Subject: Underwater vehicle for next season

Hello,

Our university robotics team needs one autonomous underwater vehicle for student competitions. It will find and work on targets in chlorinated pools down to 9 m, without a diver or pilot. We build one a year at most.

It must move ahead, sideways and vertically without turning first, and be able to turn about all three axes. We need 70 N of push ahead or sideways and a run of 0.7 hours at a mean draw of 190 W. With power off it must float up by itself, with lift of at least 0.5% of its weight. A diver must be able to stop the thrusters by hand from outside.

Two students carry it, so 30 kg is the limit. It must fit a crate of 800 x 650 x 550 mm with its cables fitted, and stand on the pool deck unaided.

It has to carry sensors that we already own: a stereo camera of 175 x 30 x 33 mm with lenses 120 mm apart, a downward camera 29 mm square and 42 mm long plus its lens, and a velocity log 66 mm across and 25 mm high. Next year we will add a launcher and a dropper, so please provide two switched air outlets, G1/8, at 5.5 bar.

Between runs we must reach the computers without unplugging the thrusters, and change batteries without exposing the computers.

Stock, bought parts and outside work should stay under 15,000 dollars, not counting the sensors and computer. We have a normal university workshop with welding, milling, sheet work, printing, turning, routing and composites, and local firms for casting, moulding, coating, powder printing, profile cutting and circuit boards.

Regards,
The team's project lead

---

**What the pool and the crate ask**

At 9 m the water presses with 1000 x 9.81 x 9 = 0.088 MPa. On deck the load is rougher: someone will lift the vehicle by whatever sticks out, so I take 200 N from a hand on any thruster or camera. The run needs 190 x 0.7 = 133 Wh.

**Decisions**

1. **Eight fixed thrusters.** Four horizontal ones at 45 degrees give ahead, sideways and yaw. Four vertical ones give heave, roll and pitch. Three vertical ones would also do, but the third would stand on the centreline, partly under the stereo camera or where the downward camera hangs. Pairs at 104 mm from the centreline leave 208 - 97 = 111 mm between ducts, enough for a 98 mm camera housing.

2. **Bought, direct-driven thrusters.** A T200 gives 50 N at 350 W, with a rated 0.45 N m on its propeller and no gearbox or shaft seal. Water cools the motor and lubricates its plastic bushes. Developing our own for one vehicle would use up the budget.

3. **Current, not motors, limits the push.** Eight thrusters at 22 A, which is 350 W from nearly full packs at 16 V, would draw 176 A. Two 14.8 V, 5 Ah packs hold 148 Wh, and software keeps each to 30 A, which leaves 57 A for the thrusters. Four then get 14 A each. Thrust follows power to the 2/3, so each gives 50 x (211/350)^(2/3) = 36 N. Ahead or sideways, two of the four run in reverse, at an estimated 80%: 2 x 0.707 x (36 + 29) = 92 N. Each 30 A controller has room over its 22 A.

4. **Separate battery hulls.** One hull for everything would save caps and seals, but each battery change would open the computers to wet hands. Two 89 mm hulls take one pack each.

5. **Hulls across the frame.** A lengthwise main hull would fit the crate. Its rack and cap, 249 mm long together, would then have to come out past a camera. Lying across, the hull has all its plugs on the left and its rack comes out on the right. The plugs stand out up to 100 mm, and their cable loops set the width.

6. **Acrylic tubes with turned aluminium caps.** The main tube is 165 mm across and 5.8 mm thick at its bored ends, so hoop stress is 0.088 x 82.5 / 5.8 = 1.3 MPa. A milled housing would cost far more. Cast tube varies in bore, so its ends are bored to 153.4 mm for two O-rings per cap. The hull rests on the caps' lips, not on the tube.

7. **Two identical plate panels.** A welded tube frame would need machining after welding to line up three hulls. Two 6 mm aluminium panels, 290 mm apart, carry every hull seat and thruster bracket. Four 15 mm rods with gussets, four bars and two cross plates join them. Triangular windows save mass. A full-width one passes a 24 mm circle, so the 23 mm signal plugs go through. The 25 mm battery plugs' cables go outside or under the panel.

8. **Thruster brackets sized by a hand.** On a rear horizontal thruster, 200 N can act 142 mm from the front edge of the bracket's foot, which gives 28 N m. The two M5 bolts stand in the middle of that foot, which is 26 mm wide, so each is pulled with 28,400 / 13 / 2 = 1,090 N. That bends the 8 mm foot with 1,090 x 5.5 x 6 / (26 x 8^2) = 22 MPa, under half of the nylon's 48. The horizontal brackets are bent and twisted, so they are nylon powder prints, which are nearly as strong across their layers as along them. The straight vertical brackets are solid PETG. Each of their two M4 inserts can be pulled with 200 x 134 / 12.5 / 2 = 1,070 N. Their hold isn't shown: samples must be pulled, and through bolts fitted if they fail. Both cameras' mounts must still be worked out for a hand before they are made.

9. **Thruster current kept from the compass.** Controllers sit on an aluminium plate screwed to the connector cap, which leads their heat to the water. The power board stands over them. Only signals and the 5 A auxiliary supply cross the blind-mate connector to the rack. The compass sits in the far cap, 164 mm from the power board.

10. **Stopping.** The kill switch carries only the 30 mA that hold the thruster supply on. Opening it leaves the computers running. It stands in the top row of the connector cap.

11. **Air.** A 0.6 l, 200 bar tank lies on the top bars. Two regulators bring it to 5.5 bar for a potted two-valve block under the rear deck. Each outlet has a check valve and a plug.

12. **Foam last.** Six closed-cell blocks trim the vehicle. The largest is tied under the tank, where its lift acts high.

**How each family is made, for one vehicle**

- Panels, camera bar, rear plate, hull retainers, controller plate, shelf, bezel and window ring: profile cut aluminium, drilled where needed. Flat outlines need no tooling.
- Camera windows: profile cut acrylic sheet, faces untouched.
- Hull tubes: cast acrylic, faced and bored. Caps, rods and downward housing: turned. Gussets and stereo body: milled.
- Cross bars and stay rods: sawn from bar, the rods' studs then turned.
- Legs, saddles, cradles, trays, battery guides and retainers, camera nest and bracket, tank holders, rack ring and drum: filament printed PETG, each with a flat face to print on.
- Rear deck: powder printed, since its 289 mm exceed our filament printer's bed.
- Boards: etched and placed outside. Foam: cut and bevelled.
- Bought: thrusters, controllers, wet-mate connectors, packs and their charging box, tank, regulators, valves, seals and screws.

**Order of assembly**

1. Fit saddles, guides, legs and gussets to the panels. Set rods, bars and plates on the right panel, then close with the left.
2. Add the velocity log, horizontal thrusters, stereo camera and vertical thrusters.
3. Add the tank, downward camera, rear deck with valves, and the two inner foam blocks.
4. Build the main hull from its connector cap, slide it in from the left and fit the retainers. Then fit the battery hulls.
5. Plug in cables from the middle of the cap outward, so each sleeve has a free side. Tie on the outer foam.

**Service**

For the computers, take out the right retainer's twelve panel screws and draw out ring, cap and rack together. The thruster plugs stay in. For a battery, unplug its cable, take off the retainer at that end and draw out cap and tray; the main hull stays shut.

**Check against the brief**

- Motion in six directions: met by the layout.
- Push of 70 N: to be tested; worked value 92 N.
- 9 m: to be tested; tube stress is low, and even an endless battery tube would buckle only at 2 x 3,000 x (3.2 / 85.8)^3 = 0.31 MPa, but the seals need a dive.
- Chlorinated water: not shown. A zinc anode is fitted, but bare aluminium touches stainless screws, so a soak test must tell whether the panels need anodising.
- 0.7 h at 190 W: to be tested; 133 Wh is 90% of the packs' rated energy, a thin reserve. If they reach their 12.9 V cut-off sooner, larger packs must go in before release.
- Floats up: to be tested; estimated lift is 3.8 N at the surface (1.5%) and 2.3 N at 9 m (0.9%).
- Stop by hand: to be tested with gloves; plugs behind the knob leave it open from above and ahead.
- 30 kg: met, 25 kg estimated with cables.
- Crate: met, about 685 x 590 x 490 mm of the 800 x 650 x 550 mm, over ducts, cable loops and air tube.
- Stands unaided: met, on four legs with 56 mm under the log.
- Sensors: met, all three have mounts.
- Two air outlets at 5.5 bar: to be tested.
- Computer and battery access: met.
- 15,000 dollars: not costed; a priced parts list must come before any order. Bought thrusters, acrylic tube, flat cut plates and prints without tooling serve it.

Trade-offs I accept: the spare lift over the required 0.5% carries only about 100 g of added tools, weighed under water, before more foam is needed; all eight thrusters can't run at full power together; plug sleeves stand only 3 to 4 mm apart; and packs are charged with their hulls open. A lithium pack can catch fire as it charges, so each must be drawn out on its tray and charged in a vented, fire-resistant box, away from the vehicle and its air tank. I buy that box with the packs, at least 320 mm long inside, since a tray with its cap and connector measures 294 mm. It is handed over with the vehicle, which isn't released without it.

design.py (build123d, millimetres) builds the pieces and their assembly, and ends with product, the parts list, where each made piece names the folder of its shop programs. Its other words: bodies: what moves as one, the first standing still; joins: how the copies of a body hold; joints: a tree, each at 0 in the pose drawn; cables: drawn only; order: each copy with the way it comes from, and how far; show: about six seconds of the product at work; slack: loose by nature, but captive; yearly: how many are made in a year; spec: the ratings, loads, sizes and flows of such a product; drives: what moves each axis; balances: it walks, flies, swims or balances. Part 1 of 4:

FILE: design.py
"""A student autonomous underwater vehicle: an open frame, five dry housings and eight thrusters."""

import math
from collections import namedtuple
from functools import cache

from build123d import *


# Threads and holes
PITCH = {3: 0.5, 4: 0.7, 5: 0.8, 10: 1.5, 11.11: 1.27, 12.7: 1.27}
CORE = {3: 2.5, 4: 3.3, 5: 4.2, 10: 8.5, 11.11: 9.9, 12.7: 11.5}
CLEAR = {3: 3.4, 4: 4.5, 5: 5.5}
SIGNAL_THREAD, POWER_THREAD, PORT_THREAD = 11.11, 12.7, 10  # 7/16-20 UNF, 1/2-20 UNF and M10 underwater fittings
NECK_THREAD, TANK_OUTLET, AIR_THREAD = 15.88, 20.96, 9.73  # 5/8-18 UNF, G1/2 and G1/8
INSERT_D, INSERT_L = 5.6, 8  # the hole for an M4 heat-set insert, whose knurl is 6.3 across
DOWEL_OUT, DOWEL_PLAY = 4, 0.1  # how far a dowel stands into a panel, and its play there
PILOT = 2.3  # for 2.9 mm thread-forming screws
WAVE, WASHER_T = 0.5, 1  # a wave washer pressed flat, and an M5 washer
GRIP = 10.5  # plastic under an M4 x 16 screw, whose tip then stays inside a panel

# Frame
INNER, PANEL_T = 145, 6  # from the centre plane to a panel
OUTER = INNER + PANEL_T
PANEL_END, PANEL_BOTTOM, PANEL_TOP, PANEL_CORNER = 238, 71, 385, 7
EAR_TOP, EAR_OUT, EAR_IN, EAR_ROOT = 413, 213, 189, 186
EAR_EYE = [(206, 409), (194, 385), (224, 385)]
TRUSS_Y = [-215, -168, -112, -56, 0, 56, 112, 168, 215]
TRUSS_Z = [90, 141, 192, 243, 294, 345]
SLOT_Z, WEB, WINDOW_R = 367, 7, 3
PANEL_PADS = [(-182, -56, 345, 367), (-168, -56, 338, 345), (-215, -168, 192, 208), (0, 56, 90, 141), (56, 215, 90, 208)]  # y and z of what is left whole
EDGE_Y, EDGE_PITCH = 225, 25.5  # the row of mounting holes along each end
EDGE_Z = [TRUSS_Z[2] + k * EDGE_PITCH for k in range(7)]
ROD_Y, ROD_LOW, ROD_HIGH, ROD_D, ROD_THREAD = 228, 86, 373, 15, 14
GUSSET_W, GUSSET_BOSS, GUSSET_BACK, GUSSET_LONG, GUSSET_TALL = 18, 19, 7, 62, 56
GUSSET_SCREWS, GUSSET_FACE_HOLE = (34, 56), 19
GUSSET_WINDOW = [(8, 8), (46, 8), (8, 41)]
LEG_T = 18
LEG_OUTLINE = [(221, 0), (221, 138), (213, 138), (159, 90), (159, 82), (191, 0)]
LEG_WINDOWS = [[(213, 130), (213, 94), (173, 94)], [(211, 77), (167, 77), (177, 53)], [(216, 72), (180, 46), (195, 6), (216, 6)]]
BAR = 10
BAR_DOWEL, BAR_DOWELS = (2, 10), [(-3.2, -3.2), (3.2, 3.2)]  # they locate and clock a bar on the right panel
BAR_HOLES = {"dome": -12, "log": (85, 115), "band": 123}
SHELF_Z, SHELF_T = 199, 8  # underside and thickness of the camera bar and the rear plate
CAMERA_BAR_FRONT, CAMERA_BAR_STEP, CAMERA_BAR_BACK, CAMERA_BAR_HALF = -243, -221, -193, 131
CAMERA_BAR_SCREWS = (-214, -200)
REAR_PLATE_Y, REAR_PLATE_SCREWS, TONGUE = (207, 237), (214, 230), 76
DECK_Y, DECK_T, DECK_BAYS = (150, 217), 9, 7
DECK_RIB = (5, 8)  # the centre foam bears on the front rib
SPARE_HOLES, ANODE = (50, 76), (46, 18, 10)

# Thrusters (Blue Robotics T200); z runs from the duct's mouth to the nose
DUCT_D, DUCT_TAIL_D, DUCT_L, HUB_D, NOSE_BASE, NOSE_TIP, TAIL_BASE, TAIL_TIP = 97, 92, 45, 40, 16, 44, -28.5, -69
DUCT_THROAT = [(43.5, -45), (40.2, -32), (39.5, -21), (41, -9), (44.5, -2.2), (47.5, 0)]
PAD_R, PAD_Z, PAD_W, PAD_HOLES = 50.5, -23, 29, 19  # four M3 on a 19 mm square
ARM_END, ARM_SCREW_Z, NOSE_SCREW_R, LEAD_Z = 45.4, -5.5, 14, 9.5
PROPELLER_D, PROPELLER_PITCH, BLADE_Z = 76, 56, -20
BLADE = [(16, 15, 2.6), (23, 19, 2.2), (30, 23, 1.7), (38.5, 27, 1.2)]  # radius, chord, thickness
SHAFT_D, STATOR_D, STATOR_L, ROTOR_D, BEARING_TUBE_D, BUSH_D = 5, 27.4, 16, 37, 11, 7.4
LIFT_X, LIFT_Y, LIFT_Z = 104, 288, 155
DRIVES = {-1: (207, 272, EDGE_Z[2]), 1: (212, 276, EDGE_Z[3])}  # the horizontal thrusters, front and rear
ADAPTER_FOOT, ADAPTER_PLATE, ADAPTER_HALF, ADAPTER_H = (8, 26, 70), 9, 15, 40  # the plate bears a hand's 200 N on the thruster
BRACKET_T, BRACKET_FLANGE, BRACKET_SCREWS = 25, 13, (177, EDGE_Z[0])
BRACKET_DOWEL, BRACKET_DOWEL_Z = (4, 12), EDGE_Z[0] - EDGE_PITCH

# Main hull (6 inch series tube)
HULL_Y, HULL_Z, HULL_OD, HULL_ID = -44, 186, 165, 152.4
HULL_LAND, HULL_CAP_D = 153.4, 167  # cast tube strays by 1, so its ends are bored for the seals, and a hull lies on its caps' lips
CAP_LIP, HULL_PLAY, SEAT_PLAY = 12, 0.4, 0.4  # a tube's end play, since acrylic grows more than the frame, and a lip's play in its saddles
CAP_FLOORS = {"connector": 10, "rack": 5, "plug": 10, "vent": 8}  # as thick as their fittings' threads need
TUBE_L = 2 * (OUTER - CAP_LIP) - HULL_PLAY
HULL_SPIGOT, HULL_CAP_BORE, HULL_CAP_SCREW_R = 34, 135, 71.5
HULL_CORD, HULL_GROOVES = 3.5, (8, 17)
RING_R, RING_FLAT, RING_BORE, RING_T, RING_SCREW_R, RING_ANGLES = 116, 104, 150, 5, 100, (18, 36, 54)
RING_HOLE, RIM_SCREW_R, RIM_ANGLES = 4.8, 79, (60, 120, 210, 270, 330)  # each cap is screwed to its ring, which it fits one way only
SADDLE_T, SADDLE_HALF, SADDLE_ANGLE = 14, 92, 45
LOW_BARS = (HULL_Y - 68, HULL_Y + 68)
PORT_PITCH, PORT_ROW = 27, 23.5
PORTS = {  # column and row on the connector cap; the empty middle leaves each inner sleeve an open side, and the low depth sensor leaves the kill switch free
    "kill switch": (-1, 2), "tether": (0, 2), "valves": (1, 2),
    "depth": (-1.5, 1), "stereo": (-0.5, 1), "rear left horizontal": (1.5, 1),
    "front battery": (-2, 0), "front left horizontal": (-1, 0), "rear right horizontal": (1, 0), "rear battery": (2, 0),
    "front left vertical": (-1.5, -1), "front right vertical": (-0.5, -1), "rear right vertical": (0.5, -1), "rear left vertical": (1.5, -1),
    "front right horizontal": (-1, -2), "log": (0, -2), "downward": (1, -2),
}
POWER_PORTS, SMALL_PORTS = ("front battery", "rear battery"), ("kill switch", "depth")
SIGNAL_PORTS = [name for name in PORTS if name not in (*POWER_PORTS, *SMALL_PORTS, "stereo")]
BULKHEAD_HEX, BULKHEAD_SEAT, BULKHEAD_D, BULKHEAD_L, BULKHEAD_TAIL, SLEEVE_END = 19, 6, 16, 28, 12, 40
SIGNAL_PLUG, POWER_PLUG = (23, 100, 10), (25, 88, 13)  # sleeve diameter, reach from the cap, boot's tip
HULL_VENT, VENT_HOLE = (0, 47), 10.2  # alone on the rack cap, where a hand reaches it for the vacuum test

# Inside the main hull; x runs along it, y and z from its axis
SPIGOT_END = OUTER - CAP_LIP - HULL_SPIGOT
RACK_D, ESC_PLATE_T, ESC_PLATE_BORE, ESC_R = 150.6, 3, 68, 52
ESC, MOTOR_SOCKET, LEAK_PROBE = (32, 17, 4), (6, 12, 5), (12, 6, 3)
DRAIN_W, DRAIN_R = 18, 60  # a notch at the plate's foot lets water out of the cap, over the leak probe that sits in it
BOARD_T, STANDOFF, POWER_POST, POWER_POST_R = 1.6, 8, 60, 50
RACK_SOCKET, RACK_PLUG, RACK_TONGUE, MATING_GAP = (48, 16, 10), (48, 16, 6), (30, 10, 6), 0.8
GUIDE_PINS, GUIDE_PIN_L = {-19.5: 3, 19.5: 4}, 9  # place and diameter: unequal, so that the plug fits one way only
RACK_FRONT = ESC_PLATE_T - SPIGOT_END + POWER_POST + RACK_SOCKET[2] + MATING_GAP + RACK_PLUG[2] + 2 * BOARD_T
RACK_RING_BORE, RACK_RING_T, RACK_TAB, RACK_SCREW_Y = 126, 14, 14, 62
DRUM_ENDS, DRUM_WALL, DRUM_COVE, HOOD_END, HOOD_W = (-98, -15), 2.4, 9, 36, (112, 40)  # the hood's width at its root and its tip
DRUM_KEY_W, DRUM_KEY_R, DRUM_KEY_PLAY = 5, 69.5, 0.6  # a rib in the drum finds a notch in the power board before the seals grip
RACK_SHELF_W, RACK_SHELF_T, SHELF_TONGUE = 134, 3, (142, 104)  # the tongue's end and width
RACK_SLOTS = [(34, -58), (34, 58)]
POLE_PITCH, POWER_SOCKET_H, SIGNAL_SOCKET_H = 7.2, 10, 8  # XT60 and JST PH sockets on the boards
XT60_OUT, PLUGS_OUT = 18, {"kill switch": 10, "stereo": 12}  # how far an XT60 plug with its cups, a Micro-Fit and a USB 3 plug stand out of their sockets
Card = namedtuple("Card", "size holes at sockets more_holes", defaults=({}, []))
BACKING_Z, BACKING_W = 12, 8  # a bar behind the interface board takes the force of plugging
INTERFACE_BOARD = Card((112, 64), (104, 56), None, {"stereo": (2, 23), "computer": (28, 23), "tether": (-12, -26), "downward": (0, -26), "log": (12, -26), "switch": (26, -26),
                                                    "processor": (-36, -15), "processor power": (-28, -26)}, [(-16, BACKING_Z), (16, BACKING_Z)])
POWER_BOARD_D, BRANCH_R, BRANCH_FUSE, BRANCH_SIGNAL = 143, 63, -18.5, 13  # round its rim each thruster has a socket and, at these angles from it, a fuse and a signal socket
POWER_SOCKETS = {"front battery": (29, 0), "rear battery": (-29, 0), "stereo": (0, 11), "tether": (14.5, -9.5), "downward": (0.5, -9.5), "log": (-15.5, -9.5),
                 "valves": (-14, 19), "kill switch": (-3, 19), "depth": (9, 19), "leak": (20, 19), "front link": (18, 9), "rear link": (-18, 9)}
PROCESSOR_BOARD = Card((64, 100), (56, 92), (74, 0), {"power": (-24, 18), "interface": (20, 23), "attitude": (-16, 42), "computer": (-2, 42)})
COMPUTER = Card((79, 100), (58, 86), (66, 0))  # Jetson carrier
SWITCH = Card((44, 44), (36, 36), (17, 0))
AHRS = Card((33, 36), (25, 28), (124, 0))  # in the rack cap, where its compass is 164 from the power board

# Battery hulls (3 inch series tube)
BATTERY_FRONT, BATTERY_REAR = (-120, 395), (135, 150)
BATTERY_OD, BATTERY_ID, BATTERY_SPIGOT, BATTERY_PORT = 89, 82.6, 22, 5
BATTERY_LAND, BATTERY_CAP_D = 83.4, 90.5
PLUG_CAP_BORE, VENT_CAP_BORE = 58, 72
BATTERY_CORD, BATTERY_GROOVES = 2.5, (7, 15)
HUMP_R, LUG_R = 51, 6
GUIDE_LUGS, RETAINER_LUGS = [(-54, 21), (54, 21)], [(-56, -45), (0, -53), (56, -45)]
GUIDE_SCREWS = [(-54, 5), (54, 5)]
RETAINER_T, RETAINER_RIB, RETAINER_TOP, RETAINER_WAIST, RETAINER_HOLE = 8, 5, 37, 47, 23  # the slot takes the bulkhead, which stands off centre and so clocks the hull
GUIDE_D, GUIDE_BASE, GUIDE_TONGUE, GUIDE_DROP = 100, 12, 58, 13
BATTERY_ROOM = OUTER - CAP_LIP - BATTERY_SPIGOT
STAYS, STAY_AF, STAY_STUD = [(-32, 11), (32, 11), (-30, -16), (30, -16)], 5.5, 8
PACK, PACK_X, PACK_Z = (150, 44, 34), 33, -7  # its middle along the hull, and its underside
PACK_ENDS = (PACK_X - PACK[0] / 2, PACK_X + PACK[0] / 2)
TRAY_D, TRAY_BOTTOM, TRAY_FLOOR, TRAY_W, TRAY_WALL, TRAY_BOSS = 81, -33, 3, 44, 4, 3.5
PACK_TIES = (-10, 76)
BATTERY_BOARD = Card((62, 42), (54, 34), (-82, 0), {"pack": (24.5, 0), "out": (-24.5, 0), "thermistor": (18, -16), "leak": (15.5, -9.5), "link": (-19, 15)})
LEAD_SLEEVE, LEAD_SLEEVE_Z, LEAD_SLOPE = (6.5, 17), 24, 45  # the blue sleeves on the pack's leads

# Stereo camera housing; z runs forward from the back of its flange
STEREO_Y, STEREO_Z, STEREO_HALF, STEREO_R, STEREO_FLANGE = CAMERA_BAR_FRONT, 245, 75, 33.5, 10
STEREO_BODY_R, STEREO_DEPTH, STEREO_POCKET_R, STEREO_BACK = 26, 33, 20, 6
WELL_R, WELL_HALF, WELL_DEPTH, WELL_WALL, WELL_BACK = 22, 32, 20, 4, 10  # a well in the back holds the camera's lead and its two plugs
CAMERA_PLUG, CAMERA_PLUG_X, USB_C = (20, 12, 10), -4, (8.3, 2.5, 6.5)  # right-angle USB-C plug
ELBOW_Z, ELBOW_BOOT, ELBOW_TURN = 48, 35, -30  # the wet-mate plug behind the housing is angled, so that it comes off clear of the main hull
STEREO_SCREW_R, STEREO_PITCH, STEREO_SEAL_R, STEREO_PORT = 28.5, 25, 23, 30
WINDOW_T, BEZEL_T, BEZEL_R = 6, 3, 24
FACE_CORD, FACE_GROOVE = 2, (2.8, 1.5)
ZED, ZED_BASE = (175, 30, 33), 120
NEST_FLOOR, NEST_PLAY, CAMERA_PAD, CAMERA_PAD_X = 2, 0.3, (20, 3), 70  # two foam pads, squeezed by a third, press the camera to the window
CRADLE_R, CRADLE_T, CRADLE_BACK_R, CRADLE_LIP, CRADLE_TIP, CRADLE_FOOT, CRADLE_END = 41, 14, 31, 3, 60, 8, 129
CRADLE_BOLT, CRADLE_SCREW = (122, -234), (68, -228)

# Downward camera housing; z runs up from the underside of the rear plate
DOWN_Y, DOWN_FLANGE_D, DOWN_OD, DOWN_ID, DOWN_SCREW_R = 292, 98, 62, 57, 43.5
DOWN_BOSS, DOWN_CAP_T, DOWN_SPIGOT, DOWN_MOUNT_R, DOWN_BRACKET_R, DOWN_PORT = 12, 6, 10, 23, 19, 11
DOWN_L, DOWN_TOP_T, DOWN_FOOT_T, DOWN_GLASS_D, DOWN_SEAL_R, DOWN_RING_T = 102, 7, 12, 76, 33, 5
DOWN_CAMERA, DOWN_CAMERA_DROP, DOWN_LENS, DOWN_WALL, DOWN_CAMERA_SCREWS = (29, 29, 42), 24, (28, 17), 4, (34, 56)
LOG_D, LOG_H = 66, 25

# Air system; x runs along the tank
TANK_Y, TANK_Z, TANK_D, TANK_WALL = -14, 437, 76, 6
TANK_NECK, TANK_SHOULDER, TANK_BARREL, TANK_END, TANK_NECK_D = -64, -53, -20, 165, 30
HOLDER_D, DOME_TIP, DOME_MOUTH, BAND_X = 92, -59, 1, (115, 169)
TOP_BARS, TOP_BAR_Z, FOOT_W, FOOT_L = (TANK_Y - 22, TANK_Y + 22), 377, 58, 26
CLAMP_Y, CLAMP_EAR, CLAMP_SLIT = 52, 6, 3
GAUGE_X, REGULATOR_X, OUTLET = -110, -120, (-132, 18)
VALVES, VALVES_AT, VALVE_SCREWS, VALVE_PITCH, AIR_WAY = (80, 44, 36), (80, 183), 60, 32, 4
CHECK_VALVE_L = 26  # each outlet is a port for a launcher or dropper, plugged while the vehicle swims without them

# Buoyancy blocks of closed-cell board that bears 250 kPa: two opposite corners and the bevel
FOAM = {
    "top": ((-127, -234, ROD_HIGH + ROD_D / 2), (133, -182, 420.5), 8),
    "front": ((-122, -233, 327.5), (46, -164, ROD_HIGH - ROD_D / 2), 8),
    "side": ((-189, -220, 278), (-OUTER, -137, 342), 8),
    "tall": ((-189, 112, 209), (-OUTER, 211, 364), 8),
    # With a full tank the vehicle is level and 3.8 N light in fresh water, and 2.3 N at 9 m after its foam has shrunk and soaked; the last trim is shaved in the pool
    "centre": ((-126, -81, 301), (118, 160, TOP_BAR_Z - BAR / 2), 4),
    "trim": ((-117, 46, 207), (15, 144, 301), 4),  # glued under the centre block, against the weight of the plugs
}
FOAM_CUTS = {"centre": (45, 140, [0]), "trim": (33, 84, [0, 180])}  # off the rear left corner, or the opposite one too, where the air tube and the cables pass
TIE_W, TIE_T, TIE_HEAD = 4.8, 1.3, (8, 5.6, 8)
TOP_TIES, FRONT_TIE, SIDE_TIE, TALL_TIE = (-108, 121), -34, -181, 316
CENTRE_TIES, CENTRE_TIE_Y, FOAM_HOLE = (-60, 60), 30, 20
TIE_WEBS = {"side": (TRUSS_Z[4] - WEB / 2, 333.5), "tall": (121, 202)}  # where a tie passes the panel
LEAD_TIE_Z, LEAD_TIE_LOOP = 268, (17, 14)  # a black tie, aslant round the right panel's first upright and the front right thruster's cable

SPIGOT_PLAY = {HULL_LAND: 0.3, BATTERY_LAND: 0.2, DOWN_ID: 0.2}  # by bore: acrylic shrinks in cold water

UP, DOWN = (Align.CENTER, Align.CENTER, Align.MIN), (Align.CENTER, Align.CENTER, Align.MAX)
SIDES = (-1, 1)
X, Y, Z = Vector(1, 0, 0), Vector(0, 1, 0), Vector(0, 0, 1)


# ---------------------------------------------------------------- helpers

def polar(r, angle):
    return r * math.cos(math.radians(angle)), r * math.sin(math.radians(angle))


def circle_of(r, count, start=0):
    return [polar(r, start + 360 * k / count) for k in range(count)]


def corners(size, centre=(0, 0)):
    return [(centre[0] + i * size[0] / 2, centre[1] + j * size[1] / 2) for i in SIDES for j in SIDES]


def board_holes(card):
    return corners(card.holes) + card.more_holes


def at(origin, z, x):
    return Location(Plane(origin, x_dir=x, z_dir=z))


def outward(side, x, y, z):
    """A place at x from the centre plane; its z points out of the frame and its y up."""
    return at((side * x, y, z), X * side, Y * side)


def inward(side, x, y, z):
    return at((side * x, y, z), X * -side, Y * -side)


Drilling = namedtuple("Drilling", "at along d depth thread thread_depth", defaults=(0, 0))


def through(points, z, d, depth, along=(0, 0, -1)):
    return [Drilling((*p, z), along, d, depth) for p in points]


def tapped_through(points, z, thread, depth, along=(0, 0, -1)):
    return [Drilling((*p, z), along, CORE[thread], depth, thread, depth) for p in points]


def tapped(place, along, thread, depth):
    """A blind thread, drilled two and a half pitches deeper."""
    return Drilling(place, along, CORE[thread], depth + math.ceil(5 * PITCH[thread]) / 2, thread, depth)


def dowel_hole(dowel, place, along):
    d, length = dowel
    return Drilling(place, along, d, length - DOWEL_OUT)


def drill(holes):
    """Cuts the holes out of the part that is being built."""
    bores = [Solid.make_cylinder(d / 2, depth, Plane(h.at, z_dir=h.along)) for h in holes for d, depth in ((h.d, h.depth), (h.thread, h.thread_depth)) if d]
    add(bores, mode=Mode.SUBTRACT)


def barrel(d, length, start, along, mode=Mode.ADD):
    add(Solid.make_cylinder(d / 2, length, Plane(start, z_dir=along)), mode=mode)


def block(low, high, mode=Mode.ADD):
    add(Solid.make_box(*(b - a for a, b in zip(low, high)), Plane(low)), mode=mode)


def section(points):
    """A half section (radius, z), ready to be revolved."""
    with BuildSketch(Plane.XZ) as half:
        Polygon(*points, align=None)
    return half.sketch


def stadium(radius, half=STEREO_HALF):
    with BuildSketch() as outline:
        SlotCenterToCenter(2 * half, 2 * radius)
    return outline.sketch


def opening(face, web, radius):
    """What is left of a cell when half a web is taken off all round, with round corners."""
    return Face(face.outer_wire().offset_2d(-web / 2 - radius, kind=Kind.INTERSECTION).offset_2d(radius))


def polygon(points):
    return Face(Wire.make_polygon(points))


def truss(columns, rows):
    """The two triangles of each cell."""
    cells = [(a, b, c, d) for a, b in zip(columns, columns[1:]) for c, d in zip(rows, rows[1:])]
    return [polygon(points) for a, b, c, d in cells for points in ([(a, c), (b, c), (a, d)], [(b, c), (b, d), (a, d)])]


def gland(bore, cord):
    """Root diameter and width of a piston groove that squeezes its cord by a fifth."""
    return round(bore - 1.6 * cord, 1), round(1.27 * cord, 1)


def spigot_outline(bore, cord, top, length, grooves):
    """The outside of a spigot from its root at z = top downward, with grooves and a lead-in."""
    r, (root, width) = (bore - SPIGOT_PLAY[bore]) / 2, gland(bore, cord)
    points = [(r, top)]
    for middle in grooves:
        a, b = top - middle + width / 2, top - middle - width / 2
        points += [(r, a), (root / 2, a), (root / 2, b), (r, b)]
    return points + [(r, top - length + 1), (r - 1, top - length)]


def around_battery(centre, points):
    """Points about a battery hull's axis as (y, z); the rear hull's fittings stand upside down."""
    way = 1 if centre == BATTERY_FRONT else -1
    return [(centre[0] + way * u, centre[1] + way * v) for u, v in points]


BATTERIES = (BATTERY_FRONT, BATTERY_REAR)
RING_SCREWS = [(i * u, j * v) for i in SIDES for j in SIDES for u, v in (polar(RING_SCREW_R, a) for a in RING_ANGLES)]
SADDLE_SCREWS = [(i * u, j * v) for i in SIDES for j in SIDES for u, v in [polar(RING_SCREW_R, SADDLE_ANGLE)]]
AROUND_HULL = {name: [(HULL_Y + u, HULL_Z + v) for u, v in points] for name, points in (("ring", RING_SCREWS), ("saddle", SADDLE_SCREWS))}
AROUND_BATTERIES = {name: [p for centre in BATTERIES for p in around_battery(centre, points)] for name, points in (("retainer", GUIDE_LUGS + RETAINER_LUGS), ("guide", GUIDE_SCREWS))}
BRACKET_ENDS = [(end * EDGE_Y, z) for end in SIDES for z in BRACKET_SCREWS]
ROD_ENDS = [(end * ROD_Y, z) for end in SIDES for z in (ROD_LOW, ROD_HIGH)]
BAR_ENDS = [(y, ROD_LOW) for y in LOW_BARS] + [(y, TOP_BAR_Z) for y in TOP_BARS]
PLATE_ENDS = [(y, SHELF_Z + SHELF_T / 2) for y in CAMERA_BAR_SCREWS + REAR_PLATE_SCREWS]
LEG_SCREWS = [(end * (ROD_Y - u), ROD_LOW) for end in SIDES for u in GUSSET_SCREWS]


# ---------------------------------------------------------------- frame

PANEL_HOLES = [
    *through(ROD_ENDS + LEG_SCREWS + [(y, ROD_HIGH) for y, _ in LEG_SCREWS], PANEL_T, CLEAR[5], PANEL_T),
    *through([(end * EDGE_Y, z) for end in SIDES for z in EDGE_Z[1:]], PANEL_T, CLEAR[5], PANEL_T),
    *through(BAR_ENDS + PLATE_ENDS + BRACKET_ENDS, PANEL_T, CLEAR[4], PANEL_T),
    *through([(y + u, z + v) for y, z in BAR_ENDS for u, v in BAR_DOWELS], PANEL_T, BAR_DOWEL[0] + DOWEL_PLAY, PANEL_T),
    *through([(end * EDGE_Y, BRACKET_DOWEL_Z) for end in SIDES], PANEL_T, BRACKET_DOWEL[0] + DOWEL_PLAY, PANEL_T),
    *tapped_through([p for points in (*AROUND_HULL.values(), *AROUND_BATTERIES.values()) for p in points], PANEL_T, 4, PANEL_T),
    *tapped_through([(y, ROD_LOW - 3) for y in SPARE_HOLES], PANEL_T, 4, PANEL_T),
]


@cache
def panel_windows():
    slots = [polygon([(a, TRUSS_Z[-1]), (b, TRUSS_Z[-1]), (b, SLOT_Z), (a, SLOT_Z)]) for a, b in zip(TRUSS_Y, TRUSS_Y[1:])]
    with BuildSketch() as solid:  # metal that stays round the hulls and under screws
        with Locations((HULL_Y, HULL_Z)):
            Circle(RING_SCREW_R + 5)
        for y0, y1, z0, z1 in PANEL_PADS:
            Polygon((y0, z0), (y1, z0), (y1, z1), (y0, z1), align=None)
    cells = [part for cell in truss(TRUSS_Y, TRUSS_Z) + slots for part in (Sketch() + cell - solid.sketch).faces()]
    return [opening(cell, WEB, WINDOW_R) for cell in cells if 2 * cell.area / cell.outer_wire().length > WEB / 2 + WINDOW_R + 2]


@cache
def panel_outline():
    half = [(PANEL_END - PANEL_CORNER, PANEL_BOTTOM), (PANEL_END, PANEL_BOTTOM + PANEL_CORNER), (PANEL_END, PANEL_TOP), (EAR_OUT, EAR_TOP), (EAR_IN, EAR_TOP), (EAR_ROOT, PANEL_TOP)]
    with BuildSketch() as outline:
        Polygon(*half, *[(-y, z) for y, z in reversed(half)], align=None)
        fillet(outline.vertices().filter_by(lambda v: abs(v.X) > EAR_ROOT), 5)
        with Locations(BATTERY_FRONT):
            Circle(HUMP_R)
            RectangleRounded(2 * (GUIDE_LUGS[1][0] + LUG_R), 2 * (GUIDE_LUGS[1][1] + LUG_R), LUG_R)
        with Locations(*BATTERIES):
            Circle(BATTERY_CAP_D / 2 + 0.5, mode=Mode.SUBTRACT)
        with Locations((HULL_Y, HULL_Z)):
            Circle(HULL_CAP_D / 2 + 0.5, mode=Mode.SUBTRACT)
        add([opening(polygon([(end * y, z) for y, z in EAR_EYE][::end]), 0, 5) for end in SIDES], mode=Mode.SUBTRACT)
        add(panel_windows(), mode=Mode.SUBTRACT)
    return outline.sketch


def make_side_panel():
    with BuildPart() as panel:
        extrude(panel_outline(), PANEL_T, dir=Z)
        drill(PANEL_HOLES)
    return panel.part


ROD_HOLES = [tapped((0, 0, side * INNER), (0, 0, -side), 5, ROD_THREAD) for side in SIDES]


def make_cross_rod():
    with BuildPart() as rod:
        Cylinder(ROD_D / 2, 2 * INNER)
        chamfer(rod.edges().filter_by(GeomType.CIRCLE), 0.5)
        drill(ROD_HOLES)
    return rod.part


GUSSET_BORE = ROD_D + 0.1
GUSSET_HOLES = tapped_through([(u, 0) for u in GUSSET_SCREWS], GUSSET_W / 2, 5, GUSSET_W)
GUSSET_FACE_HOLES = [tapped((-GUSSET_BACK, GUSSET_FACE_HOLE, 0), (1, 0, 0), 4, 8), tapped((GUSSET_FACE_HOLE, -GUSSET_BACK, 0), (0, 1, 0), 4, 8)]


@cache
def gusset_outline():
    with BuildSketch() as outline:
        Polygon((0, -GUSSET_BACK), (GUSSET_LONG, -GUSSET_BACK), (GUSSET_LONG, 4), (2, GUSSET_TALL), (-GUSSET_BACK, GUSSET_TALL), (-GUSSET_BACK, 0), align=None)
        fillet(outline.vertices().filter_by(lambda v: max(v.X, v.Y) > GUSSET_BOSS), 2)
        Circle(GUSSET_BOSS / 2)
        fillet(outline.vertices().filter_by(lambda v: max(v.X, v.Y) < GUSSET_BOSS and min(abs(v.X + GUSSET_BACK), abs(v.Y + GUSSET_BACK)) < 0.01), 5)
        add(opening(polygon(GUSSET_WINDOW), 0, 4.5), mode=Mode.SUBTRACT)
    return outline.sketch


def make_corner_gusset():
    with BuildPart() as gusset:
        extrude(gusset_outline(), GUSSET_W / 2, both=True)
        Hole(GUSSET_BORE / 2)
        chamfer(gusset.edges().filter_by(GeomType.CIRCLE).filter_by(lambda e: abs(e.radius - GUSSET_BORE / 2) < 0.01), 0.4)
        drill(GUSSET_HOLES + GUSSET_FACE_HOLES)
    return gusset.part


def make_leg():
    with BuildPart() as leg:
        with BuildSketch():
            Polygon(*LEG_OUTLINE, align=None)
            add([opening(polygon(points), 0, 1) for points in LEG_WINDOWS], mode=Mode.SUBTRACT)
            with Locations([(ROD_Y - u, ROD_LOW) for u in GUSSET_SCREWS]):
                Circle(CLEAR[5] / 2, mode=Mode.SUBTRACT)
        extrude(amount=LEG_T / 2, both=True)
    return leg.part


CROSS_BAR_HOLES = [
    *[tapped((side * INNER, 0, 0), (-side, 0, 0), 4, 12) for side in SIDES],
    *through([(x, 0) for x in (BAR_HOLES["dome"], *BAR_HOLES["log"], BAR_HOLES["band"])], BAR / 2, CLEAR[4], BAR),
]
BAR_DOWEL_HOLES = [dowel_hole(BAR_DOWEL, (INNER, *p), (-1, 0, 0)) for p in BAR_DOWELS]


def make_cross_bar():
    with BuildPart() as bar:
        Box(2 * INNER, BAR, BAR)
        drill(CROSS_BAR_HOLES + BAR_DOWEL_HOLES)
    return bar.part


def end_threads(places):
    return [tapped((side * INNER, y, SHELF_T / 2), (-side, 0, 0), 4, 12) for side in SIDES for y in places]


CAMERA_BAR_HOLES = end_threads(CAMERA_BAR_SCREWS) + through([(side * x, y) for side in SIDES for x, y in (CRADLE_BOLT, CRADLE_SCREW)], SHELF_T, CLEAR[4], SHELF_T)


@cache
def camera_bar_outline():
    half = [(CAMERA_BAR_HALF, CAMERA_BAR_FRONT), (CAMERA_BAR_HALF, CAMERA_BAR_STEP), (INNER, CAMERA_BAR_STEP), (INNER, CAMERA_BAR_BACK), (110, CAMERA_BAR_BACK), (90, CAMERA_BAR_BACK - 20)]
    with BuildSketch() as outline:
        Polygon(*half, *[(-x, y) for x, y in reversed(half)], align=None)
        fillet(outline.vertices().filter_by(lambda v: abs(v.X) < INNER), 3)
    return outline.sketch


def make_camera_bar():
    with BuildPart() as bar:
        extrude(camera_bar_outline(), SHELF_T, dir=Z)
        drill(CAMERA_BAR_HOLES)
    return bar.part


DOWN_MOUNTS = circle_of(DOWN_MOUNT_R, 4, 45)
REAR_PLATE_HOLES = end_threads(REAR_PLATE_SCREWS) + through([(u, DOWN_Y + v) for u, v in DOWN_MOUNTS], SHELF_T, CLEAR[4], SHELF_T)


@cache
def rear_plate_outline():
    with BuildSketch() as outline:
        with Locations((0, sum(REAR_PLATE_Y) / 2)):
            Rectangle(2 * INNER, REAR_PLATE_Y[1] - REAR_PLATE_Y[0])
        with Locations((0, REAR_PLATE_Y[1])):
            Rectangle(TONGUE, DOWN_Y - REAR_PLATE_Y[1], align=(Align.CENTER, Align.MIN))
        fillet(outline.vertices().filter_by(lambda v: abs(v.X) < INNER and v.Y < DOWN_Y - 1), 15)
        with Locations((0, DOWN_Y)):
            Circle(TONGUE / 2)
            SlotCenterToCenter(2 * DOWN_PORT, 23, rotation=90, mode=Mode.SUBTRACT)
        with Locations((0, sum(REAR_PLATE_Y) / 2)), GridLocations(84, 0, 3, 1):
            SlotOverall(76, 16, mode=Mode.SUBTRACT)
        with Locations((0, REAR_PLATE_Y[1] + 15)):
            SlotOverall(48, 22, mode=Mode.SUBTRACT)
    return outline.sketch


def make_rear_plate():
    with BuildPart() as plate:
        extrude(rear_plate_outline(), SHELF_T, dir=Z)
        drill(REAR_PLATE_HOLES)
    return plate.part


DECK_SCREWS = [(side * (INNER - GUSSET_W / 2), ROD_Y - GUSSET_FACE_HOLE) for side in SIDES]
VALVE_HOLES = [(VALVES_AT[0] + side * VALVE_SCREWS / 2, VALVES_AT[1]) for side in SIDES]


def make_rear_deck():
    span = INNER - GUSSET_W
    columns = [span * (2 * k / DECK_BAYS - 1) for k in range(DECK_BAYS + 1)]
    with BuildPart() as deck:
        with BuildSketch():
            with Locations((0, sum(DECK_Y) / 2)):
                RectangleRounded(2 * INNER - 1, DECK_Y[1] - DECK_Y[0], 4)
            add([opening(cell, 5, 2) for cell in truss(columns, (DECK_Y[0] + 3, sum(DECK_Y) / 2, DECK_Y[1] - 3))], mode=Mode.SUBTRACT)
            with Locations(VALVE_HOLES):
                Circle(7)
            with Locations(VALVE_HOLES + DECK_SCREWS):
                Circle(CLEAR[4] / 2, mode=Mode.SUBTRACT)
        extrude(amount=DECK_T)
        for y in (DECK_Y[0], DECK_Y[1] - DECK_RIB[0]):
            block((1 - span, y, -DECK_RIB[1]), (span - 1, y + DECK_RIB[0], 0))
    return deck.part


def make_anode():
    with BuildPart() as anode:
        Box(*ANODE, align=UP)
        fillet(anode.edges().filter_by(Axis.Z), 6)
        with GridLocations(SPARE_HOLES[1] - SPARE_HOLES[0], 0, 2, 1):
            Hole(CLEAR[4] / 2)
    return anode.part


def foam_place(name):
    """A block's x is its longest side, and its z its shortest."""
    low, high, _ = FOAM[name]
    size = Vector(high) - Vector(low)
    longest, _, shortest = sorted((X, Y, Z), key=lambda way: -way.dot(size))
    return at((Vector(low) + Vector(high)) / 2, shortest, longest)


def foam_size(name):
    low, high, _ = FOAM[name]
    return sorted((b - a for a, b in zip(low, high)), reverse=True)


def foam_outline(name):
    length, width, _ = foam_size(name)
    with BuildSketch() as outline:
        Rectangle(length, width)
        if name in FOAM_CUTS:
            u, v, turns = FOAM_CUTS[name]
            with Locations([Rot(Z=turn) * Pos(-length / 2, width / 2) for turn in turns]):
                Polygon((0, 0), (0, -v), (u, 0), align=None, mode=Mode.SUBTRACT)
        chamfer(outline.vertices(), FOAM[name][2])
    return outline.sketch


CENTRE_FOAM_HOLES = [tuple((foam_place("centre").inverse() * Pos(p)).position)[:2]  # over the tank dome's screws, and for the ties
                     for p in [(BAR_HOLES["dome"], y) for y in TOP_BARS] + [(x, CENTRE_TIE_Y) for x in CENTRE_TIES]]


def make_foam(name, holes=()):
    with BuildPart() as foam:
        extrude(foam_outline(name), foam_size(name)[2] / 2, both=True)
        chamfer(foam.edges().filter_by(Plane.XY), FOAM[name][2])
        for hole in holes:
            with Locations(hole):
                Hole(FOAM_HOLE / 2)
    return foam.part


def make_top_foam():
    return make_foam("top")


def make_front_foam():
    return make_foam("front")


def make_side_foam():
    return make_foam("side")


def make_tall_foam():
    return make_foam("tall")


def make_centre_foam():
    return make_foam("centre", CENTRE_FOAM_HOLES)


def make_trim_foam():
    return make_foam("trim")


def bevelled(a0, a1, b0, b1, bevel):
    return [(a0 + bevel, b0), (a1 - bevel, b0), (a1, b0 + bevel), (a1, b1 - bevel), (a1 - bevel, b1), (a0 + bevel, b1), (a0, b1 - bevel), (a0, b0 + bevel)]


def make_cable_tie(bundle, *heads):  # a closed loop, without teeth or tail
    """A tie, or two in a chain, drawn tight round the bundle's outline, with the heads at the given points."""
    with BuildPart() as tie:
        with BuildSketch():
            add(Face(bundle.outer_wire().offset_2d(TIE_T)))
            add(bundle, mode=Mode.SUBTRACT)
        extrude(amount=TIE_W / 2, both=True)
        with Locations(*heads):
            Box(*TIE_HEAD, align=(Align.CENTER, Align.MIN, Align.CENTER))
    return tie.part


def make_rod_tie(name):
    """Round a foam block and the upper front rod, in y and z."""
    (_, y0, z0), (_, y1, z1), bevel = FOAM[name]
    p, r = bevelled(y0, y1, z0, z1, bevel), ROD_D / 2 + 0.4
    rod = [(-ROD_Y + u, ROD_HIGH + v) for u, v in circle_of(r, 12)]
    if name == "top":
        return make_cable_tie(polygon(p[1:7] + rod[6:11]), Pos(y0 + 12, z1), Pos(-ROD_Y, ROD_HIGH) * Rot(Z=105) * Pos(Y=r))
    return make_cable_tie(polygon(p[:5] + rod[2:7] + p[7:]), Pos(y0 - 0.6, z1 - 6) * Rot(Z=94))


def make_centre_tie():
    """Round both top bars and the front of the centre block, and through a hole in it, in y and z."""
    (_, y0, z0), (_, y1, z1), bevel = FOAM["centre"]
    p, top, back = bevelled(y0, y1, z0, z1, bevel), TOP_BAR_Z + BAR / 2, CENTRE_TIE_Y - FOAM_HOLE / 2 + 0.4
    return make_cable_tie(polygon([p[0], (back, z0), (back, z1), (TOP_BARS[1] + BAR / 2, top), (TOP_BARS[0] - BAR / 2, top), *p[5:]]), Pos(TANK_Y, top))


def make_panel_tie(name):
    """Round a foam block and a web of the side panel, in x and z or in x and y."""
    low, high, bevel = FOAM[name]
    k = 2 if name == "side" else 1
    p = bevelled(low[0], high[0], low[k], high[k], bevel)
    first, last = TIE_WEBS[name]
    points = [p[0], p[1], p[2], (-OUTER + 0.5, first), (-INNER, first), (-INNER, last), (-OUTER + 0.5, last), *p[3:]]
    heads = (low[0] + 10, high[0] - 13) if name == "side" else (low[0] + 12,)
    return make_cable_tie(polygon(points), *[Pos(x, high[k]) for x in heads])


def make_lead_tie():
    length, width = LEAD_TIE_LOOP
    with BuildSketch() as bundle:
        Rectangle(length, width, align=(Align.MIN, Align.CENTER))
        fillet(bundle.vertices().group_by(Axis.X)[-1], 3)
    return make_cable_tie(bundle.face(), Rot(Z=90))


# ---------------------------------------------------------------- thrusters

PAD_THREADS = [(PAD_R, u, PAD_Z + v) for u, v in corners((PAD_HOLES, PAD_HOLES))]
ARM_SCREWS = [at((*polar(DUCT_D / 2, a), ARM_SCREW_Z), (*polar(1, a), 0), Z) for a in (0, 90, 180, 270)]
NOSE_SCREWS = [Pos(0, side * NOSE_SCREW_R, NOSE_BASE + 9) for side in SIDES]
LEAD_WAY = Vector(*polar(1, 45), 0.35).normalized()
LEAD_END = Vector(*polar(HUB_D / 2 - 2, 45), LEAD_Z) + LEAD_WAY * 5


def make_thruster_screw():
    with BuildPart() as screw:
        revolve(section([(0, -8), (1.5, -8), (1.5, -1.5), (2.8, -0.2), (2.8, 0), (0, 0)]), Axis.Z)
        Box(3, 0.7, 2, mode=Mode.SUBTRACT)
        Box(0.7, 3, 2, mode=Mode.SUBTRACT)
    return screw.part


def make_nose_screw():
    return make_cap_screw(3, 14)


def make_thruster_duct():
    r = HUB_D / 2
    with BuildPart() as duct:
        with BuildSketch(Plane.XZ):
            with BuildLine():
                Spline(*DUCT_THROAT)
                RadiusArc(DUCT_THROAT[-1], (DUCT_D / 2, -1), 1)
                Polyline((DUCT_D / 2, -1), (DUCT_D / 2, -10), (DUCT_TAIL_D / 2, -DUCT_L), DUCT_THROAT[0])
            make_face()
            with BuildLine():
                Polyline((r, -36), (r, TAIL_BASE), (r - 2, TAIL_BASE), (r - 2, -36), (4, -60), (0, -60), (0, TAIL_TIP))
                ThreePointArc((0, TAIL_TIP), (13.8, -55), (r, -36))
            make_face()
        revolve(axis=Axis.Z)
        with BuildSketch([Plane((*polar(r - 1, a), -36), x_dir=Z, z_dir=(*polar(1, a), 0)) for a in (45, 135, 225, 315)]):
            Ellipse(5.5, 1.9)
        extrude(amount=25)
        with BuildSketch(Plane.YZ.offset(PAD_R)):
            with Locations((0, PAD_Z)):
                RectangleRounded(PAD_W, PAD_W, 5)
        extrude(amount=-7.5)
        for place in PAD_THREADS:
            barrel(3, 7.5, place, -X, Mode.SUBTRACT)
        with PolarLocations(ARM_END - 5, 4):
            Box(10, 7, 10, align=DOWN, mode=Mode.SUBTRACT)
        with Locations(ARM_SCREWS):
            CounterSinkHole(1.5, 2.8 + 0.2, 5, 90)
    return duct.part


def make_thruster_base():
    r = HUB_D / 2
    with BuildPart() as arm:
        with BuildSketch(Plane.XZ):
            Polygon((r - 2, NOSE_BASE), (r - 2, 4), (41.5, -9), (41.5, -1), (r + 0.5, NOSE_BASE), align=None)
        extrude(amount=1.8, both=True)
        block((40.5, -3.5, -10), (ARM_END, 3.5, -1))
        barrel(3, 8, (DUCT_D / 2, 0, ARM_SCREW_Z), -X, Mode.SUBTRACT)
    with BuildPart() as base:
        revolve(section([(BUSH_D / 2, -19), (BEARING_TUBE_D / 2, -19), (BEARING_TUBE_D / 2, 4), (r - 2, 4), (r - 2, 1), (r, 1), (r, NOSE_BASE), (10, NOSE_BASE), (10, 8), (BUSH_D / 2, 8)]), Axis.Z)
        with PolarLocations(0, 4):
            add(arm.part)
        barrel(9, 5, LEAD_END, -LEAD_WAY)
        drill(through(circle_of(NOSE_SCREW_R, 4), NOSE_BASE, 3, 6))
    return base.part


def make_thruster_nose():
    r = HUB_D / 2
    with BuildPart() as nose:
        with BuildSketch(Plane.XZ):
            with BuildLine():
                Spline((r, NOSE_BASE), (18, 27.5), (11.5, 37.5), (0, NOSE_TIP), tangents=((0, 1), (-1, 0.25)))
                Polyline((0, NOSE_TIP), (0, 39), (9.5, 33), (9.5, NOSE_BASE), (r, NOSE_BASE))
            make_face()
        revolve(axis=Axis.Z)
        with Locations(NOSE_SCREWS):
            Cylinder(3.2, 20, align=UP, mode=Mode.SUBTRACT)
            Cylinder(1.5, 10, align=DOWN, mode=Mode.SUBTRACT)
        with Locations([Rot(Z=a + b) * Pos(r, 0, NOSE_BASE + 1.5) for a in (0, 180) for b in (-15, 0, 15)]):
            Box(8, 1.4, 3, mode=Mode.SUBTRACT)
    return nose.part


def make_thruster_stator():
    with BuildPart() as stator:
        with BuildSketch(Plane.XY.offset(-1.5)):
            Circle(STATOR_D / 2)
            with PolarLocations(STATOR_D / 2, 9):
                Rectangle(10, 1.6, mode=Mode.SUBTRACT)
            Circle(BEARING_TUBE_D / 2, mode=Mode.SUBTRACT)
        extrude(amount=-STATOR_L)
    return stator.part


def make_thruster_bush():
    with BuildPart() as bush:
        revolve(section([(SHAFT_D / 2 + 0.03, -6), (BUSH_D / 2, -6), (BUSH_D / 2, 0), (5, 0), (5, 1.5), (SHAFT_D / 2 + 0.03, 1.5)]), Axis.Z)
    return bush.part


def make_thruster_rotor():
    r, shaft = ROTOR_D / 2, SHAFT_D / 2
    with BuildPart() as rotor:
        revolve(section([(0, -24), (r, -24), (r, -1), (r - 2, -1), (r - 2, -21), (5, -21), (5, -20.6), (shaft, -20.6), (shaft, 15), (0, 15)]), Axis.Z)
        with Locations((0, 0, -1.5)), PolarLocations(STATOR_D / 2 + 2, 12):
            Box(3, 6, STATOR_L, align=DOWN)
    return rotor.part


def make_thruster_collar():
    with BuildPart() as collar:
        revolve(section([(SHAFT_D / 2, 9.6), (5.5, 9.6), (5.5, 14.6), (SHAFT_D / 2, 14.6)]), Axis.Z)
    return collar.part


@cache
def make_right_propeller():
    with BuildPart() as blade:
        for r, chord, thickness in BLADE:
            with BuildSketch(Plane((r, 0, BLADE_Z), x_dir=Y, z_dir=X)):
                Ellipse(chord / 2, thickness / 2, rotation=math.degrees(math.atan(PROPELLER_PITCH / (2 * math.pi * r))))
        loft()
        Cylinder(PROPELLER_D / 2, 100, mode=Mode.INTERSECT)
    with BuildPart() as propeller:
        Cylinder(HUB_D / 2, 27.5, align=DOWN)
        with PolarLocations(0, 3, start_angle=30):
            add(blade.part)
        Cylinder(ROTOR_D / 2, 24, align=DOWN, mode=Mode.SUBTRACT)
    return propeller.part


def make_left_propeller():
    with BuildPart() as propeller:
        add(make_right_propeller())
        mirror(about=Plane.XZ, mode=Mode.REPLACE)
    return propeller.part


# A horizontal adapter's origin is on the panel's outer face between its bolts; x points out, y toward the frame's middle
NOSE_WAY, PAD_WAY = (X + Y).normalized(), (Y - X).normalized()


def adapter_pad(end):
    return Vector(DRIVES[end][0] - OUTER, EDGE_Y - DRIVES[end][1]) + NOSE_WAY * PAD_Z + PAD_WAY * PAD_R


def make_horizontal_adapter(end):
    (foot_t, foot_w, foot_h), pad = ADAPTER_FOOT, adapter_pad(end)
    front, back = pad - NOSE_WAY * ADAPTER_HALF, pad + NOSE_WAY * ADAPTER_HALF
    with BuildPart() as adapter:
        with BuildSketch(Plane.YZ):
            RectangleRounded(foot_w, foot_h, 2)
            with GridLocations(0, 2 * EDGE_PITCH, 1, 2):
                Circle(CLEAR[5] / 2, mode=Mode.SUBTRACT)
        extrude(amount=foot_t)
        with BuildSketch():
            Polygon(front, back, (back.X, 6), (foot_t, foot_w / 2), (0, foot_w / 2), (0, -foot_w / 2), front + PAD_WAY * ADAPTER_PLATE, align=None)
        extrude(amount=ADAPTER_H / 2, both=True)
        for u, v in corners((PAD_HOLES, PAD_HOLES)):
            seat = pad + NOSE_WAY * u + Z * v + PAD_WAY * ADAPTER_PLATE
            barrel(CLEAR[3], ADAPTER_PLATE, seat, -PAD_WAY, Mode.SUBTRACT)
            barrel(7.6, 30, seat, PAD_WAY, Mode.SUBTRACT)
    return adapter.part

def make_front_adapter():
    return make_horizontal_adapter(-1)


def make_rear_adapter():
    return make_horizontal_adapter(1)


def make_vertical_adapter():
    near, far, pad_z, step = LIFT_X - ADAPTER_HALF, LIFT_X + ADAPTER_HALF, LIFT_Z + PAD_Z, ROD_LOW + GUSSET_TALL + 1
    neck, shoulder, top = INNER - BRACKET_FLANGE, BRACKET_DOWEL_Z - 6, BRACKET_SCREWS[1] + 6
    with BuildPart() as adapter:
        with BuildSketch():
            Polygon((near, pad_z - ADAPTER_HALF), (far, pad_z - ADAPTER_HALF), (INNER - GUSSET_W - 1, step), (INNER, step), (INNER, top), (neck, top), (neck, shoulder),
                    (far, shoulder), (near, pad_z + ADAPTER_HALF), align=None)
            with Locations(corners((PAD_HOLES, PAD_HOLES), (LIFT_X, pad_z))):
                Circle(CLEAR[3] / 2, mode=Mode.SUBTRACT)
        extrude(amount=BRACKET_T / 2, both=True)
        for z in BRACKET_SCREWS:
            barrel(INSERT_D, INSERT_L + 2, (INNER, z, 0), -X, Mode.SUBTRACT)
        drill([dowel_hole((BRACKET_DOWEL[0] + DOWEL_PLAY, BRACKET_DOWEL[1]), (INNER, BRACKET_DOWEL_Z, 0), -X)])
    return adapter.part


# ---------------------------------------------------------------- main hull

def tube_end(inside, land, spigot):
    """The inside of a tube's end: lead-in, seal land, and run-out into the cast bore."""
    r, half = land / 2, TUBE_L / 2
    return [(r + 0.7, half), (r, half - 2.6), (r, half - spigot - 1), (inside / 2, half - spigot - 3)]


def make_tube(outside, *bore):
    end = [(outside / 2, TUBE_L / 2), *tube_end(*bore)]
    with BuildPart() as tube:
        revolve(section(end + [(r, -z) for r, z in reversed(end)]), Axis.Z)
    return tube.part


def make_main_tube():
    return make_tube(HULL_OD, HULL_ID, HULL_LAND, HULL_SPIGOT)


def cap_outline(outside, bore, cord, spigot, grooves, recess, floor):
    """Half section of an end cap whose outer face lies on z = 0."""
    r, end = outside / 2, -CAP_LIP - spigot
    return [(0, 0), (r - 1, 0), (r, -1), (r, -CAP_LIP), *spigot_outline(bore, cord, -CAP_LIP, spigot, grooves), (recess / 2, end), (recess / 2, -floor), (0, -floor)]


def make_cap(outline, recess, holes):
    with BuildPart() as cap:
        revolve(section(outline), Axis.Z)
        fillet(cap.edges().filter_by(GeomType.CIRCLE).filter_by(lambda e: abs(e.radius - recess / 2) < 0.01).sort_by(Axis.Z)[-1], 1)
        drill(holes)
    return cap.part


def port(name):
    """Where a port lies in y and z from the hull's axis."""
    return PORTS[name][0] * PORT_PITCH, PORTS[name][1] * PORT_ROW


def port_thread(name):
    return POWER_THREAD if name in POWER_PORTS else PORT_THREAD if name in SMALL_PORTS else SIGNAL_THREAD


HULL_CAP_SCREWS = circle_of(HULL_CAP_SCREW_R, 4, 45)
HULL_CAP_HOLES = [tapped((*p, -CAP_LIP - HULL_SPIGOT), (0, 0, 1), 3, 8) for p in HULL_CAP_SCREWS]
PORT_HOLES = [hole for name in PORTS for hole in tapped_through([(-port(name)[0], port(name)[1])], 0, port_thread(name), CAP_FLOORS["connector"])]
VENT_HOLES = through([HULL_VENT], 0, VENT_HOLE, CAP_FLOORS["rack"])
RIM_SCREWS = [polar(RIM_SCREW_R, a) for a in RIM_ANGLES]
RIM_HOLES = [tapped((*p, 0), (0, 0, -1), 4, 8.2) for p in RIM_SCREWS]  # blind, and outside the seals


def make_hull_cap(floor, ports=()):
    return make_cap(cap_outline(HULL_CAP_D, HULL_LAND, HULL_CORD, HULL_SPIGOT, HULL_GROOVES, HULL_CAP_BORE, floor), HULL_CAP_BORE, [*HULL_CAP_HOLES, *RIM_HOLES, *ports])


def make_connector_cap():
    return make_hull_cap(CAP_FLOORS["connector"], PORT_HOLES)


def make_rack_cap():
    return make_hull_cap(CAP_FLOORS["rack"], VENT_HOLES)


@cache
def hull_retainer_outline():
    with BuildSketch() as outline:
        Circle(RING_R)
        Rectangle(2 * RING_R + 2, 2 * RING_FLAT, mode=Mode.INTERSECT)
        Circle(RING_BORE / 2, mode=Mode.SUBTRACT)
        with Locations([Rot(Z=a) * Pos(RING_BORE / 2, 0) for a in RIM_ANGLES]):
            SlotCenterToCenter(2 * RIM_SCREW_R - RING_BORE, RING_HOLE, mode=Mode.SUBTRACT)
        with Locations(RING_SCREWS):
            Circle(RING_HOLE / 2, mode=Mode.SUBTRACT)
    return outline.sketch


def make_hull_retainer():
    with BuildPart() as ring:
        extrude(hull_retainer_outline(), RING_T, dir=Z)
    return ring.part


def make_hull_saddle():
    with BuildPart() as saddle:
        with BuildSketch() as outline:
            Circle(RING_R)
            Circle((HULL_CAP_D + SEAT_PLAY) / 2, mode=Mode.SUBTRACT)
            with Locations((40, 0)):
                Rectangle(RING_R, 2 * SADDLE_HALF, align=(Align.MIN, Align.CENTER), mode=Mode.INTERSECT)
            fillet(outline.vertices().filter_by(lambda v: abs(v.Y) > 1), 3)
            with Locations([polar(RING_SCREW_R, a) for a in sorted({side * a for side in SIDES for a in (0, SADDLE_ANGLE, *RING_ANGLES)})]):
                Circle(RING_HOLE / 2, mode=Mode.SUBTRACT)
        extrude(amount=SADDLE_T)
        drill(through(SADDLE_SCREWS[2:], SADDLE_T, 8, SADDLE_T - GRIP))
    return saddle.part


def hexagon(across, z, turn=30):
    with BuildSketch(Plane.XY.offset(z)) as outline:
        RegularPolygon(across / 2, 6, major_radius=False, rotation=turn)
    return outline.sketch


def make_bulkhead(thread):
    with BuildPart() as bulkhead:
        extrude(hexagon(BULKHEAD_HEX, 0), BULKHEAD_SEAT)
        Cylinder(BULKHEAD_D / 2, BULKHEAD_L, align=UP)
        Cylinder(thread / 2, BULKHEAD_TAIL, align=DOWN)
    return bulkhead.part


def make_signal_bulkhead():
    return make_bulkhead(SIGNAL_THREAD)


def make_power_bulkhead():
    return make_bulkhead(POWER_THREAD)


def make_usb_bulkhead():
    with BuildPart() as bulkhead:
        add(make_signal_bulkhead())
        with Locations((0, 0, -BULKHEAD_TAIL)):
            Box(*USB_C, align=UP, mode=Mode.SUBTRACT)
    return bulkhead.part


def sleeve_outline(r):
    """Half section of a plug's locking sleeve, drawn on its bulkhead's origin."""
    mouth, bore = BULKHEAD_SEAT + 4, BULKHEAD_D / 2
    return [(0, BULKHEAD_L), (bore, BULKHEAD_L), (bore, mouth), (r - 0.6, mouth), (r, mouth + 0.6), (r, SLEEVE_END)]


def make_plug(sleeve, reach, tip):
    r = sleeve / 2
    with BuildPart() as plug:
        revolve(section([*sleeve_outline(r), (r - 0.7, SLEEVE_END + 0.5), (r - 0.7, SLEEVE_END + 1.5), (r, SLEEVE_END + 2), (r, reach - 30), (r - 1.5, reach - 29),
                         (r - 1.5, reach - 21), (tip / 2, reach), (0, reach)]), Axis.Z)
    return plug.part


def make_elbow_plug():
    (sleeve, _, tip), r = SIGNAL_PLUG, BULKHEAD_D / 2
    with BuildPart() as plug:
        revolve(section([*sleeve_outline(sleeve / 2), (r, SLEEVE_END), (r, ELBOW_Z + r), (0, ELBOW_Z + r)]), Axis.Z)
        fillet(plug.edges().sort_by(Axis.Z)[-1], 1)
        add(Solid.make_cone(r - 1.5, tip / 2, ELBOW_BOOT, Plane((0, 0, ELBOW_Z), z_dir=-X)))
    return plug.part


def make_signal_plug():
    return make_plug(*SIGNAL_PLUG)


def make_power_plug():
    return make_plug(*POWER_PLUG)


def make_tether_plug():
    with BuildPart() as plug:
        revolve(section([(0, 0), (5, 0), (9, 14), (9, 34), (0, 34)]), Axis.Z)
    return plug.part


def make_dummy_cap():
    with BuildPart() as cap:
        revolve(section([(9, 28), (13, 28), (13, 48), (12, 49), (10, 49), (10, 56), (9, 57), (0, 57), (0, 34), (9, 34)]), Axis.Z)
    return cap.part


def make_fitting(head, length=0, d=0):
    """An M10 hull fitting: thread, hexagon and, above it, a barrel."""
    with BuildPart() as fitting:
        extrude(hexagon(16, 0), head)
        Cylinder(PORT_THREAD / 2, BULKHEAD_TAIL, align=DOWN)
        if length:
            Cylinder(d / 2, length, align=UP)
            chamfer(fitting.faces().sort_by(Axis.Z)[-1].edges(), 1)
    return fitting.part


PENETRATOR_L, KNOB_Z = 18, (14, 34)


def make_penetrator():
    return make_fitting(8, PENETRATOR_L, 13)


def make_vent():
    return make_fitting(6, 14, 14)


def make_relief_valve():
    with BuildPart() as valve:
        add(make_fitting(6, 20, 15))
        with Locations((0, 0, 12)), PolarLocations(7.5, 4):
            Box(4, 4, 3, mode=Mode.SUBTRACT)  # its outlets; the poppet inside is left out
    return valve.part


def make_depth_sensor():
    return make_fitting(8)


def make_kill_switch():
    return make_fitting(8, KNOB_Z[0] + 8, 10)


def make_kill_knob():  # drawn screwed in, which is on; its turns are left out
    with BuildPart() as knob:
        revolve(section([(5, KNOB_Z[0]), (9, KNOB_Z[0]), (9, KNOB_Z[1] - 1.5), (7.5, KNOB_Z[1]), (0, KNOB_Z[1]), (0, KNOB_Z[0] + 8), (5, KNOB_Z[0] + 8)]), Axis.Z)
        with Locations((0, 0, KNOB_Z[1])):
            Hole(2, 1)
    return knob.part


def make_o_ring(bore, cord):
    with BuildPart() as ring:
        Torus((bore + cord) / 2, cord / 2)
    return ring.part


POWER_POSTS = circle_of(POWER_POST_R, 8)
ESC_PLATE_HOLES = through(HULL_CAP_SCREWS, ESC_PLATE_T, CLEAR[3], ESC_PLATE_T) + tapped_through(POWER_POSTS, ESC_PLATE_T, 3, ESC_PLATE_T)


@cache
def controller_plate_outline():
    with BuildSketch() as outline:
        Circle(RACK_D / 2)
        Circle(ESC_PLATE_BORE / 2, mode=Mode.SUBTRACT)
        with Locations((0, -DRAIN_R)):
            RectangleRounded(DRAIN_W, RACK_D / 2, 3, align=(Align.CENTER, Align.MAX), mode=Mode.SUBTRACT)
    return outline.sketch


def make_controller_plate():
    with BuildPart() as plate:
        extrude(controller_plate_outline(), ESC_PLATE_T, dir=Z)
        drill(ESC_PLATE_HOLES)
    return plate.part


MOTOR_SOCKET_X = MOTOR_SOCKET[0] / 2 + 2 - ESC[0] / 2


def make_speed_controller():
    with BuildPart() as controller:
        Box(*ESC, align=UP)
        fillet(controller.edges().filter_by(Axis.X).group_by(Axis.Z)[-1], 1.5)
        with Locations((MOTOR_SOCKET_X, 0, ESC[2])):
            Box(*MOTOR_SOCKET, align=UP)
    return controller.part


def make_leak_probe():
    with BuildPart() as probe:
        Box(*LEAK_PROBE, align=UP)
        fillet(probe.edges().filter_by(Axis.Z), 1)
    return probe.part


def rack_tongue(grow, z):
    """The D-shaped outline round the contacts."""
    with BuildSketch(Plane.XY.offset(z)) as outline:
        Rectangle(RACK_TONGUE[0] + 2 * grow, RACK_TONGUE[1] + 2 * grow)
        chamfer(outline.vertices().group_by(Axis.Y)[0], 1.5)
    return outline.sketch


def make_rack_socket():
    top = RACK_SOCKET[2]
    with BuildPart() as socket:
        Box(*RACK_SOCKET, align=UP)
        extrude(rack_tongue(0.2, top), -RACK_TONGUE[2] - 0.5, mode=Mode.SUBTRACT)
        for x, d in GUIDE_PINS.items():
            with Locations((x, 0, top)):
                CounterSinkHole(d / 2 + 0.2, d / 2 + 1.4, GUIDE_PIN_L, 90)
    return socket.part


def make_rack_plug():
    face = -RACK_PLUG[2]
    with BuildPart() as plug:
        Box(*RACK_PLUG, align=DOWN)
        extrude(rack_tongue(0, face), -RACK_TONGUE[2])
        for x, d in GUIDE_PINS.items():
            barrel(d, GUIDE_PIN_L, (x, 0, face), -Z)
        chamfer(plug.edges().group_by(Axis.Z)[0], 1)
    return plug.part
